Subject: Short ratchet wrench for tight engine bays

Hello,

We supply tools to vehicle and plant fitters. They keep asking for a very short reversible ratchet wrench for 3/8 in sockets, because a normal one will not go between engine and bulkhead. We expect to sell 8,000 a year.

To get in there it can be at most 100 mm long, 22 mm wide at the head and 25 mm high over everything, square included. It rides in a pocket all day, so keep it under 80 g. The worst bolts leave 10 degrees of handle swing, and every stroke must still gain something. Loose nuts turn back easily, so the return stroke may drag by 0.1 N m at most.

The bolts need up to 50 N m, in both directions, without slipping or lasting damage. A 200 N pull along the square must not draw the drive out of the handle.

It must fit our sockets: driving square to ISO 1174-1, 9.44 to 9.53 mm across flats and at least 39 HRC. Their holes are 11 mm deep, with the locking recess centred 5.5 mm from the shoulder. The recess suits a catch standing 0.7 to 1.1 mm proud. A socket dropped into an engine costs an hour, so it must stay on until the user frees it. Freeing it and changing direction should each take one thumb and no more than 15 N.

Hands and tools are oily, and there is grit about. No opening should let dirt drop straight onto the mechanism. It need not be watertight, but it should not rust in a damp van.

Factory cost should stay under 20 euros, with tooling spread over three years. The maker we have in mind is a general hand-tool works with machining, presswork, forging and heat treatment. Foundries, moulders, platers, and spring, bearing and fastener stockists are within reach.

Please send us a proposal.

Regards,
Purchasing, workshop tools

---

## What 50 N m means in a head this small

With the hand 70 mm from the drive axis, 50 N m takes 50 / 0.070 = 714 N, a hard pull. Handle bending therefore matters as much as the ratchet.

The head may be 22 mm wide, which leaves room for a gear of about 15 mm. At a pitch radius of 7.15 mm the teeth carry 50 / 0.00715 = 7.0 kN together.

## Gaining ground in 10 degrees

| Way to drive one way only | At the brief's limits | Verdict |
|---|---|---|
| Roller clutch | A 22 mm head takes ten 3 mm rollers, 8 mm long, on a 6 mm radius. At a 4 degree wedge angle they carry 50 / 0.006 / tan 4° = 119 kN, or 1.5 kN per mm. That is about 6,000 MPa of contact stress, and bearing steel dents at about 4,000 | Fails |
| Rocking pawl on a pivot | Only one end bites at a time. In a 70 degree arc that is 7 teeth at 1 kN each on average, and a pivot must carry the thrust | Too few teeth |
| Floating pawl, wedged between gear and pocket wall | All 14 teeth face the gear in both directions, 0.5 kN each on average. No pivot | Chosen |

The floating pawl costs some swing. It leans 4 degrees to one side when driving, and must come back to about 0.5 degrees before it can click. That uses 3.5 degrees. Sixty teeth would need 3.5 + 6 = 9.5 degrees for the first click, which leaves almost nothing for play. With 72 teeth it is 3.5 + 5 = 8.5 degrees at most, before play.

## Making the pawl bite harder under load

The pocket is a round of 5.2 mm radius, centred 6 mm from the gear's axis. The pawl's back has a smaller radius, 4.65 mm, so it touches the wall at one place, 53 degrees round from the centre line. The thrust passes 6 × sin 53° = 4.8 mm from the gear's axis, so it is 50 / 0.0048 = 10.4 kN. It crosses the pitch circle at 42 degrees to the radius. The tooth flanks would start to climb at 45, so with the gear centred, load pulls the teeth into mesh. But the gear can shift 0.04 mm in its journals, which lets the pawl lean further and brings the angle above 44 degrees. Backlash and tolerances come on top. The worst angle must be worked out before release, and the pocket or the pawl's back changed if it passes 45.

That thrust must not reach the gear's tooth tips. The gear runs on two ground journals, a 12.92 mm hub above the teeth and a 14.92 mm collar below, each with 0.08 mm of play on diameter. Even with that play taken up, the teeth stay 0.085 mm clear of their bore. The collar takes about half the thrust: 5.3 kN / (14.92 × 1.0 mm) = 355 MPa, so it is hardened.

## One spring for two jobs

A sprung plunger in the lever's stem presses one flank of a notch in the pawl's back. Turning the lever through 90 degrees takes the nose across to the other flank. The spring is shortest on the way over, so the lever snaps to either side. The same spring seats the pawl. It gives 2.4 N at rest, from 3.17 N/mm × 0.75 mm, which keeps the return drag low.

## Keeping the socket on

A plain sprung ball is cheaper, but a tug takes the socket off. I put a pin behind the ball instead. Its 7 degree ramp locks itself, so the socket cannot push the ball in. A button on the back moves the pin down 2.4 mm, and a deeper part of its pocket lets the ball sink. The spring gives 1.59 N/mm × 3.3 mm = 5.2 N at rest and 9.1 N at full stroke.

Staking the hole's rim over the ball would save a piece, but the rim would have to stay soft, at about 30 HRC where the brief asks for 39. So I press a hardened ring into the hole, 5.6 mm across and 1 mm long. It is ground 0.02 mm larger than its hole, so that it grips, and seats on a step, with its face 0.15 mm below the flat. The whole square is hardened.

## Closing the head without a cover

Even M2 screws for a cover would take 4 mm, with 1 mm of steel on each side. Beside a 15 mm bore, even a 22 mm head has only 3.5 mm, so screws would fit only toward the handle and leave the cover's far edge loose. The cost aim also speaks against a plate, screws and tapped holes. So everything but the lever with its plunger and spring enters the body from the drive side, and a retaining ring under the collar holds the gear.

The pawl's pocket would still be open to dirt. A thin crescent cap slides into a groove there. It also enters a waist in the lever's stem, which keeps the lever in, and the gear's collar then shuts the cap in.

## A tool 90 mm long

The brief allows 100 mm. But 10 mm more of a grip of about 100 mm² would add 8 g and bring the tool to 78 g, so I stop at 90 mm.

The handle is thinnest at the first of three grip grooves, 35.4 mm from the drive axis. Counting only the round core of 3.3 mm radius, the modulus is π × 3.3³ / 4 = 28.2 mm³. The moment is 50 × (1 − 35.4/70) = 24.7 N m, which gives 880 MPa. Steel hardened to about 48 HRC yields above 1,300 MPa. A cast body could hide a pore at that spot, so the body is forged.

## Pieces, materials and processes at 8,000 a year

| Piece | Material | Process | What it asks of the shape |
|---|---|---|---|
| Body | 42CrMo4, chromed | Drop forge, mill head, harden, grind journal seats, tumble, plate, bake | Parting on the middle plane, shallow panels, round pockets |
| Drive gear | 42CrMo4, blackened by phosphating | Turn, mill square, shape teeth, drill ball's hole, harden, bore the ball ring's seat, grind journals | Run-out groove between teeth and collar; a step in the ball's hole |
| Pawl | 42CrMo4, blackened | Mill, broach, harden, tumble | One outline through the thickness; nothing ground |
| Lever | 42CrMo4, blackened | Investment cast, machine stem, harden | Plain stem as cast; waist and cross hole cut later |
| Release pin | 42CrMo4, blackened | Turn, mill pocket, harden | Pocket open to both sides |
| Ball ring | 42CrMo4, blackened | Turn, harden, grind outside | Straight outside with a lead-in, for the press fit |
| Plunger | 42CrMo4 | Turn, drill, harden, tumble | Round nose, straight hole |
| Dust cap, retaining ring | Spring steel, blackened | Blank from one 0.76 mm strip, tumble | Flat outlines |
| Two springs | Spring steel | Coil | Closed ends |

The cost aim settles three of these. The pawl floats, so it needs no ground face. The cap and the retaining ring share one strip. The lever is cast near its final shape, not milled all over.

The only bought part is a 4.5 mm bearing ball.

## Order of assembly

1. Put the release spring and pin into the gear. Hold the button down, insert the ball and press its ring in, down to the step.
2. Load spring and plunger into the lever's stem, press the plunger flush and lower the lever into the body from the top. The plunger springs out into an undercut.
3. Bring in the pawl from the drive side, oiled like the plunger and the gear, then slide the dust cap into its groove and the lever's waist.
4. Push in the gear, button first. Its chamfer meets the lead-in on the pawl.
5. Squeeze the retaining ring into its groove, with pliers whose stop lets it just pass the 15 mm bore. Try the tool.

## Check against the brief

The model that follows does not yet have the longer teeth and thicker head called for below. The teeth, the head's wall, the worst angle of the thrust, the grip of the ball's ring and the overload trial each hold up its release.

| Target | Verdict |
|---|---|
| 100 × 22 × 25 mm | Met: 90 × 19.3 × 22.4 mm, before the head is thickened |
| Under 80 g | Met so far: 70 g; to be weighed again with the thicker head |
| Gain within 10 degrees | To be tested at full torque, where the parts spring; by geometry 8.5 degrees at most for the first tooth with the gear centred, a little more with its play, then 5 for each further one |
| Drag of 0.1 N m | To be tested; estimate 0.06 N m |
| 50 N m without slipping | Not shown: the thrust comes too near 45 degrees once play is counted. To be tested when that angle is settled |
| 50 N m without lasting damage | Missed at the tooth roots: the worst tooth takes an estimated 1.7 kN at 50 N m, and its root yields locally. Gear and pawl need longer teeth in a thicker head. The 2.6 mm of height still free would take them from 4.3 to 6.9 mm and cut the root stress by 38% at best; whether that ends the yielding, within the 10 g still free, must be worked out first. So must the stress in the head's wall, which is at most 2.25 mm thick beside the gear and carries the 10.4 kN thrust |
| 200 N pull | To be tested; the retaining ring should dish at about 1.25 kN |
| Square and catch | Met as drawn: 9.5 mm, 10.5 mm long, ball 5.5 mm from the shoulder and 1 mm proud. Only 0.03 mm is left to the square's upper limit and 0.1 mm to the ball's, so both are to be gauged on finished pieces |
| 39 HRC | Met as specified: the whole square and the ball's ring are hardened to about 50 HRC, to be measured on finished pieces |
| Socket stays on | To be tested, and with it the grip of the ball's ring |
| 15 N by thumb | To be tested; the button's spring takes 9.1 N and friction adds to it, and the lever is estimated at 7 N |
| Dirt | To be tested; hub, collar and cap leave only narrow gaps |
| Rust | To be tested |
| 20 euros | Not costed; the shared strip, unground pawl, cast lever and missing cover serve it |

The weak points that stay open:

- This is no substitute for a full-length ratchet. By the sum above, the 202 N m proof torque of that class would put about 3,500 MPa into the first grip groove, so it would fail that test. The buyer has yet to be asked whether the tool may be sold without it. Someone will still slip a pipe over the handle, so the neck must bend before it snaps or the teeth let go: bake the body after chroming, against hydrogen cracks, and load the first pieces until they fail.
- The ball's ring holds by its press fit alone. At rest, spring and ramp push the ball against it with up to 5.2 / tan 7° = 42 N, and if it came out, ball and socket would follow. The first pieces must show that it grips.
- The retaining ring comes near its elastic limit when squeezed, so the pliers' stop must be kept in order.

design.py (build123d, millimetres) builds the pieces and their assembly, and ends with product, the parts list, where each made piece names the folder of its shop programs. Its other words: bodies: what moves as one, the first standing still; joins: how the copies of a body hold; joints: a tree, each at 0 in the pose drawn; after: joints that move first; holds_by: the pair that keeps a setting, or hand, or load; flexible: thin and springy; stops: copies that meet at the end of a range; followers: pushed along until they touch; springs: their two ends; order: each copy with the way it comes from, and how far; show: about six seconds of the product at work; stands: false if it is held, hung or bolted down; yearly: how many are made in a year; spec: the ratings, loads, sizes and flows of such a product; turn: leaves its place by turning; aside: pushed off its place meanwhile.

FILE: design.py
"""Short reversible socket ratchet: 3/8 in drive, 72 teeth, floating wedge pawl, push-button socket release."""
from math import cos, pi, radians, sin, sqrt, tan

from build123d import *


# Body: the gear's axis is z, the handle runs along +x, and the forging parts at z = 0
LENGTH, HEAD_W, HEAD_T, HEIGHT = 90, 19.3, 9.5, 22.4
HEAD_R, TOP, END = HEAD_W / 2, HEAD_T / 2, LENGTH - HEAD_W / 2
BARREL, TAPER, HEAD_EDGE = 0.9, 11, 0.5  # bulge of the head's sides, angle of its flanks, radius of its edges
NECK_R, NECK_X, FLARE_R, END_R, ROUND = 3.8, 27, 22, 1.8, sqrt(0.5)
GRIP = [  # x, half width, half height, fullness
    (NECK_X, NECK_R, NECK_R, ROUND), (32, NECK_R, NECK_R, ROUND), (38, 4, 3.95, 0.72), (44, 4.7, 4.3, 0.8), (50, 5.5, 4.6, 0.95),
    (56, 6.1, 4.75, 1.1), (62, 6.3, 4.8, 1.2), (68, 6.2, 4.7, 1.2), (74, 5.7, 4.35, 1.15), (END, 4.8, 3.7, 1.05)]
GROOVE_X, GROOVE_PITCH, GROOVE_R, GROOVE_RUN_OUT = 35.4, 3.3, 0.8, 0.75  # the grooves rise out of the neck, and end in points
GROOVE_ARCS = [(4.1, 4.1), (4.3, 4.25), (4.7, 4.45)]  # half axes of each groove's centre line
PANELS = [(45, 54.7), (55.5, 68.5), (69.3, 77.5)]  # from x to x; the same on the underside
PANEL_R, PANEL_FLOOR, PANEL_TILT, PANEL_END_R = 8, 4.6, 0.8, 1
STEP_R, FLAT_END_R, FLAT_Z, COVE_R = 16.5, 23.5, 2.8, 3.05  # the flat under the thumb arm, between two coves
HUB_BORE, LEVER_X, LEVER_SEAT = 13, 12.3, 6
SEAT_Z, STEM_BORE, STEM_FLOOR = 3.2, 5, -3.9  # the floor under the lever's disc, and the bore of its stem
GEAR_BORE, COLLAR_BORE, ROOF, ROOF_R = 14.8, 15, 2.6, 0.38  # the gear runs on hub and collar, and its teeth stay clear
POCKET_X, POCKET_R = 6, 5.2  # the pawl's crescent pocket: it thrusts at 42 degrees, under the 45 at which the teeth would climb
THROAT_X, THROAT_D, THROAT_RUN, THROAT_H = 9.6, 6, 1, 2.8  # the undercut in which the plunger swings
SLOT_W, RING_SLOT_D, RING_SLOT_Z = 0.85, 15.7, -4.15  # the ring's groove, as deep as DIN 472 asks for this bore
CAP_SLOT_R, CAP_SLOT_Z, CAP_RUN_IN = POCKET_R + 0.5, -2.9, 1.5  # the groove round the pocket into which the dust cap slides
PLAY, GROUND_PLAY, END_PLAY = 0.12, 0.08, 0.1  # on a running diameter, on a ground one, and at a face
EDGE, POINT = 0.3, tan(radians(31))  # a broken edge; the slope of a twist drill's cone

# Drive gear
TEETH, PITCH_R, GEAR_D, ROOT_R = 72, 7.15, 14.55, 0.05
PITCH = 360 / TEETH
VEE = pi * PITCH_R / TEETH / 2  # from the pitch circle to where two right-angled flanks meet
COLLAR_D, COLLAR_T, RELIEF_D, RELIEF_W = COLLAR_BORE - GROUND_PLAY, 1, 13.7, 0.5  # the plain journal on the drive side, and the teeth's run-out
DRUM_TOP, COLLAR_Z = ROOF - END_PLAY, RING_SLOT_Z + SLOT_W
DRUM_Z = COLLAR_Z + COLLAR_T + RELIEF_W
HUB_D, HUB_TOP, DISH_D, DISH_DEPTH = HUB_BORE - GROUND_PLAY, TOP + 0.1, 9.6, 1.5
SQUARE, SQUARE_CORNERS, SQUARE_END, SQUARE_L, SQUARE_LEAD, BALL_SET = 9.5, 12.5, 9.3, 10.5, 0.9, 5.5  # ISO 1174-1 driving square, 3/8 in
SHOULDER_Z, SQUARE_ROOT_R, SHANK_R = -5.5, 0.76, 0.4  # the flats and the shank run out in radii
TIP_Z, BALL_Z = SHOULDER_Z - SQUARE_L, SHOULDER_Z - BALL_SET
BALL_D, BALL_PROUD, MOUTH_D = 4.5, 1, 3.95
BALL_RING_D, BALL_RING_L, BALL_RING_DEPTH = 5.6, 1, 0.15  # pressed in over the ball, its face just below the flat
BALL_RING_PRESS = 0.02  # on diameter, by which the ring is larger than its hole
BALL_Y = SQUARE / 2 + BALL_PROUD - BALL_D / 2
BALL_HOLE, BALL_HOLE_DEPTH, LIP = 4.6, 3.7, 0.55
BUTTON_BORE, SPRING_BORE, PIN_BORE, SPRING_SEAT = 6.1, 5.3, 4, -3.5

# Release pin
BUTTON_D, BUTTON_R, BUTTON_TOP = BUTTON_BORE - PLAY, 0.5, TIP_Z + HEIGHT
BUTTON_H, STROKE, SINK = 3.6, 2.4, 1.2  # the ball is flush 0.3 before the button bottoms
BUTTON_Z, PIN_D, PIN_END = BUTTON_TOP - BUTTON_H, PIN_BORE - PLAY, TIP_Z + STROKE
# The ball's way in the pin, inward and upward: a slope of 7 degrees that locks itself, a steep one, and a level
RAMP = [(0, 0), (0.16, 1.3), (SINK, STROKE - 0.1), (SINK, STROKE + 0.2)]

# Lever and plunger
THROW, ARM_L, ARM_W, ARM_SLOPE, RIDGE_X = 45, 7.7, 2.2, 3.5, 0.5
DISC_D, STEM_D, STEM_END = LEVER_SEAT - 0.2, STEM_BORE - PLAY, STEM_FLOOR + 0.15
WAIST_D, WAIST_W, WAIST_Z = 2.8, 1, CAP_SLOT_Z - END_PLAY  # the dust cap enters the stem here, and keeps the lever in
PLUNGER_D, PLUNGER_L, PLUNGER_BORE, PLUNGER_Z = 2.4, 4.15, 1.75, 0.2  # pressed right in, it passes down the stem's bore
PLUNGER_HOLE, HOLE_FLOOR = 2.5, 1.7  # flat-bottomed, and so far behind the lever's axis
REACH = 2.65  # from the lever's axis to the centre of the plunger's nose, with the pawl wedged
PLUNGE = HOLE_FLOOR + REACH + PLUNGER_D / 2 - PLUNGER_L  # from there until it bottoms

# Pawl: the plunger's nose presses one flank of its notch, and so wedges it on that side of the pocket.
# On the return swing the gear takes it back toward the middle, where it has room to click.
WEDGED, CLICKING, LIFT = 4, 0.5, 0.32  # degrees off the middle, and its room there
PAWL_TEETH, BACKLASH, PAWL_T, PAWL_Z, BACK_X, TIP_R = 14, 0.02, 4.6, -2.1, 6.35, 0.08
LEAD_R = PITCH_R + 0.2  # the chamfer under its teeth starts here
NOTCH_ANGLE, NOTCH_R, HORN_R = 30, 3, 0.4  # the nose can cross this notch while a tight fastener holds the pawl wedged

# Springs: wire, outer diameter, active coils, free length, fitted length
RELEASE_SPRING = (0.5, 5.1, 4, 9.6, BUTTON_Z - SPRING_SEAT)
PLUNGER_SPRING = (0.28, 1.68, 7, 5.1, HOLE_FLOOR + REACH)

# Dust cap and retaining ring
STRIP, CAP_GAP = 0.76, 0.08
RING_D = RING_SLOT_D + 0.15  # free: it presses on the groove's floor
RING_W, LUG_ANGLE, LUG_D, LUG_HOLE, LUG_FILLET = 0.95, 22, 2.9, 1, 0.8


def polar(r, angle):
    return Vector(r * cos(radians(angle)), r * sin(radians(angle)))


BACK_R = POCKET_R - (polar(BACK_X, WEDGED) - Vector(POCKET_X, 0)).length
NOSE = (Vector(LEVER_X, 0) - polar(REACH, -THROW)).rotate(Axis.Z, -WEDGED)
NOTCH_X = NOSE.X - NOSE.Y * tan(radians(NOTCH_ANGLE)) - PLUNGER_D / 2 / cos(radians(NOTCH_ANGLE))
LUGS = [polar(RING_D / 2 - RING_W + LUG_D / 2, angle) for angle in (LUG_ANGLE, -LUG_ANGLE)]


def head_outline(z):
    """A round nose and two straight flanks, at height z of the barrelled sides."""
    r = HEAD_R - BARREL * (z / TOP) ** 2
    start = polar(r, 90 - TAPER)
    end = start + polar(NECK_X, -TAPER)
    with BuildSketch(Plane.XY.offset(z)) as outline:
        with BuildLine():
            ThreePointArc(start, (-r, 0), (start.X, -start.Y))
            Polyline((start.X, -start.Y), (end.X, -end.Y), end, start)
        make_face()
    return outline.sketch


def grip_section(x, w, h, fullness):
    """Four conic arcs: an ellipse at a fullness of ROUND, squarer above it."""
    with BuildSketch(Plane.YZ.offset(x)) as section:
        with BuildLine():
            for y, z in ((w, h), (-w, h), (-w, -h), (w, -h)):
                Bezier((y, 0), (y, z), (0, z), weights=[1, fullness, 1])
        make_face()
    return section.sketch


def make_forging(stock=0):
    """The body's outside, with stock on both faces of the head."""
    with BuildPart() as head:
        loft([head_outline(z) for z in (-TOP - stock, 0, TOP + stock)])
        fillet([e for e in head.edges().filter_by(Plane.XY) if e.center().X < NECK_X], HEAD_EDGE)
        with Locations((NECK_X, 0)):
            Box(HEAD_T, HEAD_T, HEAD_T - 1)  # the flanks leave the neck whole
    with BuildPart() as grip:
        loft([grip_section(*row) for row in GRIP])
        fillet(grip.faces().sort_by(Axis.X)[-1].edges(), END_R)
    with BuildPart() as hollows:  # three grooves and three dished panels
        for k, (w, h) in enumerate(GROOVE_ARCS):
            x = GROOVE_X + k * GROOVE_PITCH
            side = w + GROOVE_RUN_OUT
            with BuildLine(Plane.YZ.offset(x)) as path:
                Spline((side, 0), (w * ROUND, h * ROUND), (0, h), (-w * ROUND, h * ROUND), (-side, 0))
            with BuildSketch(Plane(path.line @ 0, z_dir=path.line % 0)):
                Circle(GROOVE_R)
            sweep(path=path.line)
        trough = Plane((0, 0, PANEL_FLOOR + PANEL_R), z_dir=(0, -1, 0), x_dir=(1, 0, -tan(radians(PANEL_TILT))))
        for x0, x1 in PANELS:
            with BuildSketch(trough) as dish:
                with Locations((x0, 0)):
                    Rectangle(x1 - x0, PANEL_R, align=(Align.MIN, Align.MAX))
                fillet(dish.vertices().group_by(Axis.Y)[0], PANEL_END_R)
            revolve(axis=Axis(trough.origin, trough.x_dir))
    with BuildPart() as forging:
        with BuildSketch():  # the hollow flare from the head's shoulders to the neck
            with BuildLine():
                flare = JernArc((NECK_X, NECK_R), (-1, 0), FLARE_R, -50)
                Polyline(flare @ 1, (-HEAD_W, (flare @ 1).Y), (-HEAD_W, 0), (NECK_X, 0), flare @ 0)
            make_face()
        revolve(axis=Axis.X)
        add(head.part, mode=Mode.INTERSECT)
        add(grip.part)
        add([hollows.part, hollows.part.mirror(Plane.XY)], mode=Mode.SUBTRACT)
    return forging.part


def make_body():
    with BuildPart() as body:
        add(make_forging())
        # Top: the flat, the fan whose walls stop the thumb arm, and the lever's bore
        with BuildSketch(Plane.XZ), Locations(((STEP_R + FLAT_END_R) / 2, FLAT_Z + COVE_R)):
            SlotCenterToCenter(FLAT_END_R - STEP_R, 2 * COVE_R)
        revolve(axis=Axis.Z, mode=Mode.SUBTRACT)
        with BuildSketch(Plane.XY.offset(FLAT_Z)), Locations((LEVER_X, 0)):
            side = polar(ARM_W / 2, THROW + 90)
            tip = side + polar(ARM_L, THROW)
            Polygon(side, (side.X, -side.Y), (tip.X, -tip.Y), (ARM_L, 0), tip, align=None)
        extrude(amount=TOP, mode=Mode.SUBTRACT)
        with Locations((LEVER_X, 0, TOP)):
            CounterBoreHole(STEM_BORE / 2, LEVER_SEAT / 2, TOP - SEAT_Z, TOP - STEM_FLOOR)
        # Drive side: hub bore, gear bore, pawl pocket, throat, cap groove, collar bore and ring groove
        Hole(HUB_BORE / 2)
        for x, r in ((0, GEAR_BORE / 2), (POCKET_X, POCKET_R)):
            with BuildSketch(Plane.XZ) as room:
                Polygon((x - r, -TOP), (x, -TOP), (x, ROOF), (x - r, ROOF), align=None)
                fillet(room.vertices().group_by(Axis.Y)[-1].sort_by(Axis.X)[0], ROOF_R)
            revolve(axis=Axis((x, 0, 0), (0, 0, 1)), mode=Mode.SUBTRACT)
        with BuildSketch(Plane.XY.offset(PLUNGER_Z)), Locations((THROAT_X, 0)):
            SlotCenterToCenter(THROAT_RUN, THROAT_D, rotation=90)
        extrude(amount=THROAT_H / 2, both=True, mode=Mode.SUBTRACT)
        with BuildSketch(Plane.XY.offset(CAP_SLOT_Z)), Locations((POCKET_X - CAP_RUN_IN / 2, 0)):
            SlotCenterToCenter(CAP_RUN_IN, 2 * CAP_SLOT_R)
        extrude(amount=SLOT_W, mode=Mode.SUBTRACT)
        for d, z0, z1 in ((COLLAR_BORE, -TOP, DRUM_Z), (RING_SLOT_D, RING_SLOT_Z, COLLAR_Z)):
            with BuildSketch(Plane.XY.offset(z0)):
                Circle(d / 2)
            extrude(amount=z1 - z0, mode=Mode.SUBTRACT)
    return body.part


def teeth(pitch_r, inner, outer=0):
    """Right-angled teeth all round, with radii at their inner and outer corners."""
    with BuildSketch() as star:
        Polygon(*[polar(pitch_r + VEE * (-1) ** k, k * PITCH / 2) for k in range(2 * TEETH)], align=None)
        fillet([v for v in star.vertices() if Vector(v).length < pitch_r], inner)
        if outer:
            fillet([v for v in star.vertices() if Vector(v).length > pitch_r], outer)
    return star.sketch


def gear_teeth():
    return teeth(PITCH_R, ROOT_R).rotate(Axis.Z, WEDGED)


def pawl_gaps():
    return teeth(PITCH_R + BACKLASH, TIP_R, ROOT_R)


def make_gear():
    stop = BUTTON_Z - STROKE  # the button bottoms here
    with BuildPart() as gear:
        with BuildSketch(Plane.XZ) as section:
            Polygon((SQUARE_END / 2, TIP_Z), (SQUARE_CORNERS / 2, TIP_Z + SQUARE_LEAD), (SQUARE_CORNERS / 2, COLLAR_Z),
                    (COLLAR_D / 2, COLLAR_Z), (COLLAR_D / 2, DRUM_Z - RELIEF_W), (RELIEF_D / 2, DRUM_Z - RELIEF_W), (RELIEF_D / 2, DRUM_Z),
                    (GEAR_D / 2, DRUM_Z), (GEAR_D / 2, DRUM_TOP - EDGE), (GEAR_D / 2 - EDGE, DRUM_TOP),
                    (HUB_D / 2, DRUM_TOP), (HUB_D / 2, HUB_TOP - EDGE), (HUB_D / 2 - EDGE, HUB_TOP),
                    (DISH_D / 2, HUB_TOP), (BUTTON_BORE / 2, HUB_TOP - DISH_DEPTH), (BUTTON_BORE / 2, stop), (SPRING_BORE / 2, stop),
                    (SPRING_BORE / 2, SPRING_SEAT), (PIN_BORE / 2, SPRING_SEAT), (PIN_BORE / 2, TIP_Z), align=None)
            fillet(section.vertices().sort_by_distance((SQUARE_CORNERS / 2, COLLAR_Z))[0], SHANK_R)
        revolve(axis=Axis.Z)
        with BuildSketch(Plane.XY.offset(DRUM_Z)):  # teeth; the turned drum takes their points off
            Circle(GEAR_D)
            add(gear_teeth(), mode=Mode.SUBTRACT)
        extrude(amount=DRUM_TOP - DRUM_Z, mode=Mode.SUBTRACT)
        for plane in (Plane.XZ, Plane.YZ):  # square
            with BuildSketch(plane), Locations((-SQUARE, SHOULDER_Z), (SQUARE, SHOULDER_Z)):
                RectangleRounded(SQUARE, 2 * SQUARE_L, SQUARE_ROOT_R, align=(Align.CENTER, Align.MAX))
            extrude(amount=SQUARE, both=True, mode=Mode.SUBTRACT)
        with BuildSketch(Plane((0, -SQUARE / 2, BALL_Z))):  # the ball's hole, with a step on which its ring seats
            r, seat = BALL_HOLE / 2, BALL_RING_DEPTH + BALL_RING_L
            Polygon((0, 0), (BALL_RING_D / 2, 0), (BALL_RING_D / 2, seat), (r, seat),
                    (r, BALL_HOLE_DEPTH), (0, BALL_HOLE_DEPTH + r * POINT), align=None)
        revolve(axis=Axis((0, 0, BALL_Z), (0, 1, 0)), mode=Mode.SUBTRACT)
    return gear.part


def ball_path():
    """The centre line of the pin's pocket, as (y, z), closed outside the pin."""
    return [(sink - BALL_Y, BALL_Z + rise) for sink, rise in RAMP] + [(-SQUARE, BALL_Z + RAMP[-1][1]), (-SQUARE, BALL_Z)]


def make_release_pin():
    with BuildPart() as pin:
        with BuildSketch(Plane.XZ) as section:
            Polygon((0, PIN_END), (PIN_D / 2, PIN_END), (PIN_D / 2, BUTTON_Z), (BUTTON_D / 2, BUTTON_Z), (BUTTON_D / 2, BUTTON_TOP),
                    (0, BUTTON_TOP), align=None)
            fillet(section.vertices().group_by(Axis.Y)[-1].sort_by(Axis.X)[-1], BUTTON_R)
            chamfer(section.vertices().group_by(Axis.Y)[0].sort_by(Axis.X)[-1], EDGE)
        revolve(axis=Axis.Z)
        with BuildSketch(Plane.YZ):  # the pocket's lower end meets the ball, and so stops the pin
            Polygon(*ball_path(), align=None)
            offset(amount=BALL_D / 2)
        extrude(amount=PIN_D, both=True, mode=Mode.SUBTRACT)
    return pin.part


def make_ball():
    with BuildPart() as ball:
        Sphere(BALL_D / 2)
    return ball.part


def make_ball_ring():
    """The ring over the ball, about the y axis. Its outer face is at y = 0, and its bore widens inward."""
    r = (BALL_RING_D + BALL_RING_PRESS) / 2
    with BuildPart() as ring:
        with BuildSketch():
            Polygon((MOUTH_D / 2, 0), (r, 0), (r, BALL_RING_L - EDGE / 2),
                    (r - EDGE / 2, BALL_RING_L), (BALL_HOLE / 2, BALL_RING_L), (BALL_HOLE / 2, LIP), align=None)
        revolve(axis=Axis.Y)
    return ring.part


def spring_tube(wire, outer, coils, free, fitted):
    with BuildPart() as spring:
        with BuildSketch():
            Circle(outer / 2)
            Circle(outer / 2 - wire, mode=Mode.SUBTRACT)
        extrude(amount=fitted)
    return spring.part


def make_release_spring():
    return spring_tube(*RELEASE_SPRING)


def make_plunger_spring():
    return spring_tube(*PLUNGER_SPRING)


def make_lever(stock=0):
    """The thumb arm points along +x and the plunger's hole along -x. With stock: the casting."""
    with BuildPart() as arm:
        with BuildSketch(Plane.XY.offset(SEAT_Z)), Locations((ARM_L / 2 - ARM_W / 4, 0)):
            SlotOverall(ARM_L + ARM_W / 2, ARM_W)
        extrude(amount=TOP)
        split(bisect_by=Plane((RIDGE_X, 0, HUB_TOP), z_dir=(-tan(radians(ARM_SLOPE)), 0, 1)), keep=Keep.BOTTOM)
        fillet(arm.faces().sort_by(Axis.Z)[-1].edges(), 0.45 * ARM_W)
    with BuildPart() as lever:
        with BuildSketch(Plane.XY.offset(SEAT_Z)):
            Circle(DISC_D / 2)
        extrude(amount=HUB_TOP - SEAT_Z)
        fillet(lever.edges().sort_by(Axis.Z)[-1], EDGE)
        with BuildSketch(Plane.XY.offset(STEM_END)):
            Circle(STEM_D / 2 + stock)
        extrude(amount=SEAT_Z - STEM_END)
        add(arm.part)
        if not stock:
            with BuildSketch(Plane.XY.offset(WAIST_Z)):
                Circle(STEM_D)
                Circle(WAIST_D / 2, mode=Mode.SUBTRACT)
            extrude(amount=WAIST_W, mode=Mode.SUBTRACT)
            with BuildSketch(Plane.YZ.offset(HOLE_FLOOR)), Locations((0, PLUNGER_Z)):
                Circle(PLUNGER_HOLE / 2)
            extrude(amount=-STEM_D, mode=Mode.SUBTRACT)
    return lever.part


def make_plunger():
    """A thimble along z that holds its spring, with the centre of its nose at the origin."""
    r = PLUNGER_D / 2
    with BuildPart() as plunger:
        with BuildSketch(Plane.XZ):
            with BuildLine():
                Polyline((0, r), (0, 0), (PLUNGER_BORE / 2, 0), (PLUNGER_BORE / 2, r - PLUNGER_L), (r, r - PLUNGER_L), (r, 0))
                CenterArc((0, 0), r, 0, 90)
            make_face()
        revolve(axis=Axis.Z)
    return plunger.part


def pawl_outline():
    """The pawl before its teeth are cut, about the gear's axis: a crescent with a notch in its back."""
    apex, end = Vector(NOTCH_X, 0), PAWL_TEETH * PITCH / 2
    with BuildSketch() as notch:
        Polygon(apex, apex + polar(GEAR_D, NOTCH_ANGLE - 90), apex + polar(GEAR_D, 90 - NOTCH_ANGLE), align=None)
        fillet(notch.vertices().sort_by(Axis.X)[0], NOTCH_R)
    with BuildSketch() as outline:
        Polygon((0, 0), polar(GEAR_D, -end), polar(GEAR_D, end), align=None)
        Circle(PITCH_R - VEE, mode=Mode.SUBTRACT)
        with Locations((BACK_X, 0)):
            Circle(BACK_R, mode=Mode.INTERSECT)
        add(notch.sketch, mode=Mode.SUBTRACT)
        fillet(outline.vertices().group_by(Axis.X)[-1], HORN_R)
    return outline.sketch


def make_pawl():
    with BuildPart() as pawl:
        with BuildSketch():
            add(pawl_outline())
            add(pawl_gaps(), mode=Mode.SUBTRACT)
        extrude(amount=PAWL_T)
        Cone(LEAD_R, LEAD_R - 1, 1, align=(Align.CENTER, Align.CENTER, Align.MIN), mode=Mode.SUBTRACT)  # the gear pushes it back on the way in
        with Locations((BACK_X, 0)):  # the chamfer on its back clears the radius round the roof
            Cone(BACK_R - EDGE + 2 * PAWL_T, BACK_R - EDGE, 2 * PAWL_T, mode=Mode.INTERSECT)
    return pawl.part

def make_dust_cap():
    """A crescent that shuts the pocket under the pawl. Its groove, the lever's waist and the gear's collar shut it in."""
    with BuildPart() as cap:
        with BuildSketch() as crescent:
            with Locations((POCKET_X, 0)):
                Circle(CAP_SLOT_R - CAP_GAP)
            Circle(COLLAR_D / 2 + CAP_GAP, mode=Mode.SUBTRACT)
            with Locations((LEVER_X, 0)):
                Circle(WAIST_D / 2 + 2 * CAP_GAP, mode=Mode.SUBTRACT)
            fillet(crescent.vertices().filter_by(lambda v: abs(v.Y) > CAP_GAP), HORN_R)
        extrude(amount=STRIP)
    return cap.part


def make_retaining_ring():
    """An open ring under the gear's collar. Its two lugs take the pliers, and lie in the pocket's mouth."""
    with BuildPart() as ring:
        with BuildSketch() as outline:
            Circle(RING_D / 2)
            Circle(RING_D / 2 - RING_W, mode=Mode.SUBTRACT)
            Polygon((0, 0), LUGS[1] * 2, LUGS[0] * 2, align=None, mode=Mode.SUBTRACT)
            with Locations(*LUGS):
                Circle(LUG_D / 2)
                Circle(LUG_HOLE / 2, mode=Mode.SUBTRACT)
            fillet(outline.vertices().group_by(Axis.Y)[0] + outline.vertices().group_by(Axis.Y)[-1], LUG_FILLET)
        extrude(amount=STRIP)
    return ring.part


def at(x, y, z):
    """A point of the body in the product's frame, which has the square's end at z = 0."""
    return [x, y, z - TIP_Z]


def on_plunger(distance):
    point = Vector(LEVER_X, 0) - polar(distance, -THROW)
    return at(point.X, point.Y, PLUNGER_Z)

if __name__ == "__main__":
    aim = Rot(0, 0, -THROW) * Rot(0, -90, 0)
    assembly = Compound(children=[
        Location(at(0, 0, 0)) * make_body(),  # Body-1
        Location(at(0, 0, 0)) * make_gear(),  # Drive gear-1
        Location(at(0, 0, 0)) * make_release_pin(),  # Release pin-1
        Location(at(0, 0, SPRING_SEAT)) * make_release_spring(),  # Release spring-1
        Location(at(0, -BALL_Y, BALL_Z)) * make_ball(),  # Ball-1
        Location(at(0, BALL_RING_DEPTH - SQUARE / 2, BALL_Z)) * make_ball_ring(),  # Ball ring-1
        Location(at(0, 0, PAWL_Z), (0, 0, WEDGED)) * make_pawl(),  # Pawl-1
        Location(at(LEVER_X, 0, 0), (0, 0, -THROW)) * make_lever(),  # Lever-1
        Location(on_plunger(REACH)) * aim * make_plunger(),  # Plunger-1
        Location(on_plunger(-HOLE_FLOOR)) * aim * make_plunger_spring(),  # Plunger spring-1
        Location(at(0, 0, CAP_SLOT_Z)) * make_dust_cap(),  # Dust cap-1
        Location(at(0, 0, COLLAR_Z - STRIP)) * make_retaining_ring(),  # Retaining ring-1
    ])

STEEL, BLACK, UP, DOWN = "alloy steel 42CrMo4", "blackened steel", [0, 0, 1], [0, 0, -1]
OUT = -polar(1, -THROW)  # the way the plunger points
product = {
    "name": "Short reversible socket ratchet, 3/8 in drive",
    "yearly": 8000,
    "pieces": {
        "Body": {"folder": "body", "material": STEEL, "finish": "chrome"},
        "Drive gear": {"folder": "gear", "material": STEEL, "finish": BLACK},
        "Release pin": {"folder": "release_pin", "material": STEEL, "finish": BLACK},
        "Release spring": {"folder": "release_spring", "material": "spring steel", "finish": "steel"},
        "Ball": {"bought": f"BALL {BALL_D}"},
        "Ball ring": {"folder": "ball_ring", "material": STEEL, "finish": BLACK},
        "Pawl": {"folder": "pawl", "material": STEEL, "finish": BLACK},
        "Lever": {"folder": "lever", "material": STEEL, "finish": BLACK},
        "Plunger": {"folder": "plunger", "material": STEEL, "finish": "steel"},
        "Plunger spring": {"folder": "plunger_spring", "material": "spring steel", "finish": "steel"},
        "Dust cap": {"folder": "dust_cap", "material": "spring steel", "finish": BLACK},
        "Retaining ring": {"folder": "retaining_ring", "material": "spring steel", "finish": BLACK, "flexible": True},
    },
    # The fastener holds the gear still, and the handle swings about it
    "bodies": {"gear": ["Drive gear-1", "Release spring-1", "Ball ring-1"], "handle": ["Body-1", "Dust cap-1", "Retaining ring-1"], "pin": ["Release pin-1"],
               "ball": ["Ball-1"], "pawl": ["Pawl-1"], "lever": ["Lever-1", "Plunger spring-1"], "plunger": ["Plunger-1"]},
    "joins": [["Retaining ring-1", "Body-1", "snap"], ["Ball ring-1", "Drive gear-1", "press"]],
    "joints": [
        # It turns only one way, as the lever is set; the other way the pawl wedges and the gear is driven
        {"name": "swing", "type": "hinge", "on": "gear", "moves": "handle", "at": at(0, 0, 0), "axis": UP, "after": {"wedge.turn": CLICKING - WEDGED}},
        # The pawl has no pivot or guide: it floats between gear, pocket wall and plunger
        {"name": "wedge", "type": "turn-slide", "on": "handle", "moves": "pawl", "at": at(0, 0, 0), "axis": [1, 0, 0], "about": UP,
         "range": {"slide": [0, LIFT], "turn": [-2 * WEDGED, 0]}, "holds_by": ["Plunger-1", "Pawl-1"]},
        {"name": "reverse", "type": "hinge", "on": "handle", "moves": "lever", "at": at(LEVER_X, 0, 0), "axis": UP, "range": [0, 2 * THROW],
         "holds_by": ["Plunger-1", "Pawl-1"]},
        {"name": "plunge", "type": "slide", "on": "lever", "moves": "plunger", "at": on_plunger(REACH), "axis": list(OUT), "range": [-PLUNGE, 0.1]},
        {"name": "release", "type": "slide", "on": "gear", "moves": "pin", "at": at(0, 0, BUTTON_Z), "axis": DOWN, "range": [0, STROKE]},
        {"name": "lock", "type": "slide", "on": "gear", "moves": "ball", "at": at(0, -BALL_Y, BALL_Z), "axis": [0, 1, 0], "range": [0, SINK],
         "after": {"release": STROKE}, "holds_by": ["Release pin-1", "Ball-1"]},  # with the button down the ball is free, and the socket pushes it in
    ],
    "stops": [{"joint": "reverse", "at": 0, "between": ["Lever-1", "Body-1"]},
              {"joint": "reverse", "at": 2 * THROW, "between": ["Lever-1", "Body-1"]},
              {"joint": "release", "at": 0, "between": ["Release pin-1", "Ball-1"]},
              {"joint": "release", "at": STROKE, "between": ["Release pin-1", "Drive gear-1"]},
              {"joint": "lock", "at": 0, "between": ["Ball-1", "Ball ring-1"]},
              {"joint": "lock", "at": SINK, "between": ["Ball-1", "Release pin-1"]}],
    "followers": [{"joint": "wedge.slide", "between": ["Pawl-1", "Drive gear-1"], "toward": -1},
                  {"joint": "plunge", "between": ["Plunger-1", "Pawl-1"], "toward": 1}],
    "springs": [{"copy": "Release spring-1", "from": ["gear", at(0, 0, SPRING_SEAT)], "to": ["pin", at(0, 0, BUTTON_Z)]},
                {"copy": "Plunger spring-1", "from": ["lever", on_plunger(-HOLE_FLOOR)], "to": ["plunger", on_plunger(REACH)]}],
    "order": [
        {"put": ["Lever-1"]},
        {"put": ["Plunger spring-1"], "from": list(OUT), "travel": 6},
        {"put": ["Plunger-1"], "from": list(OUT), "travel": 6},
        # With the plunger pressed flush the stem goes into its bore; the plunger then springs out into the throat
        {"put": ["Body-1"], "from": DOWN, "travel": 12, "aside": {"Plunger-1": list(OUT * -PLUNGE)}},
        {"put": ["Pawl-1"], "from": DOWN, "travel": 10},  # oiled, like plunger and gear
        {"put": ["Dust cap-1"], "path": [[-4, 0, 0], [0, 0, -5]]},
        {"group": "drive", "steps": [
            {"put": ["Drive gear-1"]},
            {"put": ["Release spring-1"], "from": UP, "travel": 12},
            {"put": ["Release pin-1"], "from": UP, "travel": 22},
            {"put": ["Ball-1"], "from": [0, -1, 0], "travel": 6},
            {"put": ["Ball ring-1"], "from": [0, -1, 0], "travel": 6}]},  # pressed in with the button held down
        {"put": ["@drive"], "from": DOWN, "travel": 15},
        {"put": ["Retaining ring-1"], "from": DOWN, "travel": 15},
    ],
    "show": [
        {"move": {"release": STROKE}, "seconds": 0.4}, {"move": {"lock": SINK}, "seconds": 0.2},  # the button lets the ball sink
        {"move": {"lock": 0}, "seconds": 0.2}, {"move": {"release": 0}, "seconds": 0.3},
        {"move": {"swing": WEDGED - CLICKING, "wedge.turn": CLICKING - WEDGED}, "seconds": 0.2},  # the gear draws the pawl out of its wedge
        {"move": {"swing": WEDGED - CLICKING + 5 * PITCH}, "seconds": 1},  # set to tighten, the handle clicks back anticlockwise
        {"move": {"reverse": 2 * THROW, "wedge.turn": -CLICKING - WEDGED}, "seconds": 0.6}, {"move": {"swing": -45}, "seconds": 1.8},  # set to loosen, clockwise
        {"move": {"reverse": 0, "wedge.turn": CLICKING - WEDGED}, "seconds": 0.6}, {"move": {"swing": WEDGED - CLICKING}, "seconds": 1.2},
        {"move": {"swing": 0, "wedge.turn": 0}, "seconds": 0.2}],
    "stands": False,
    "spec": {"size": [LENGTH, HEAD_W, HEIGHT], "grams": 70, "loads": [{"joint": "swing", "newton_metres": 50}]},
}
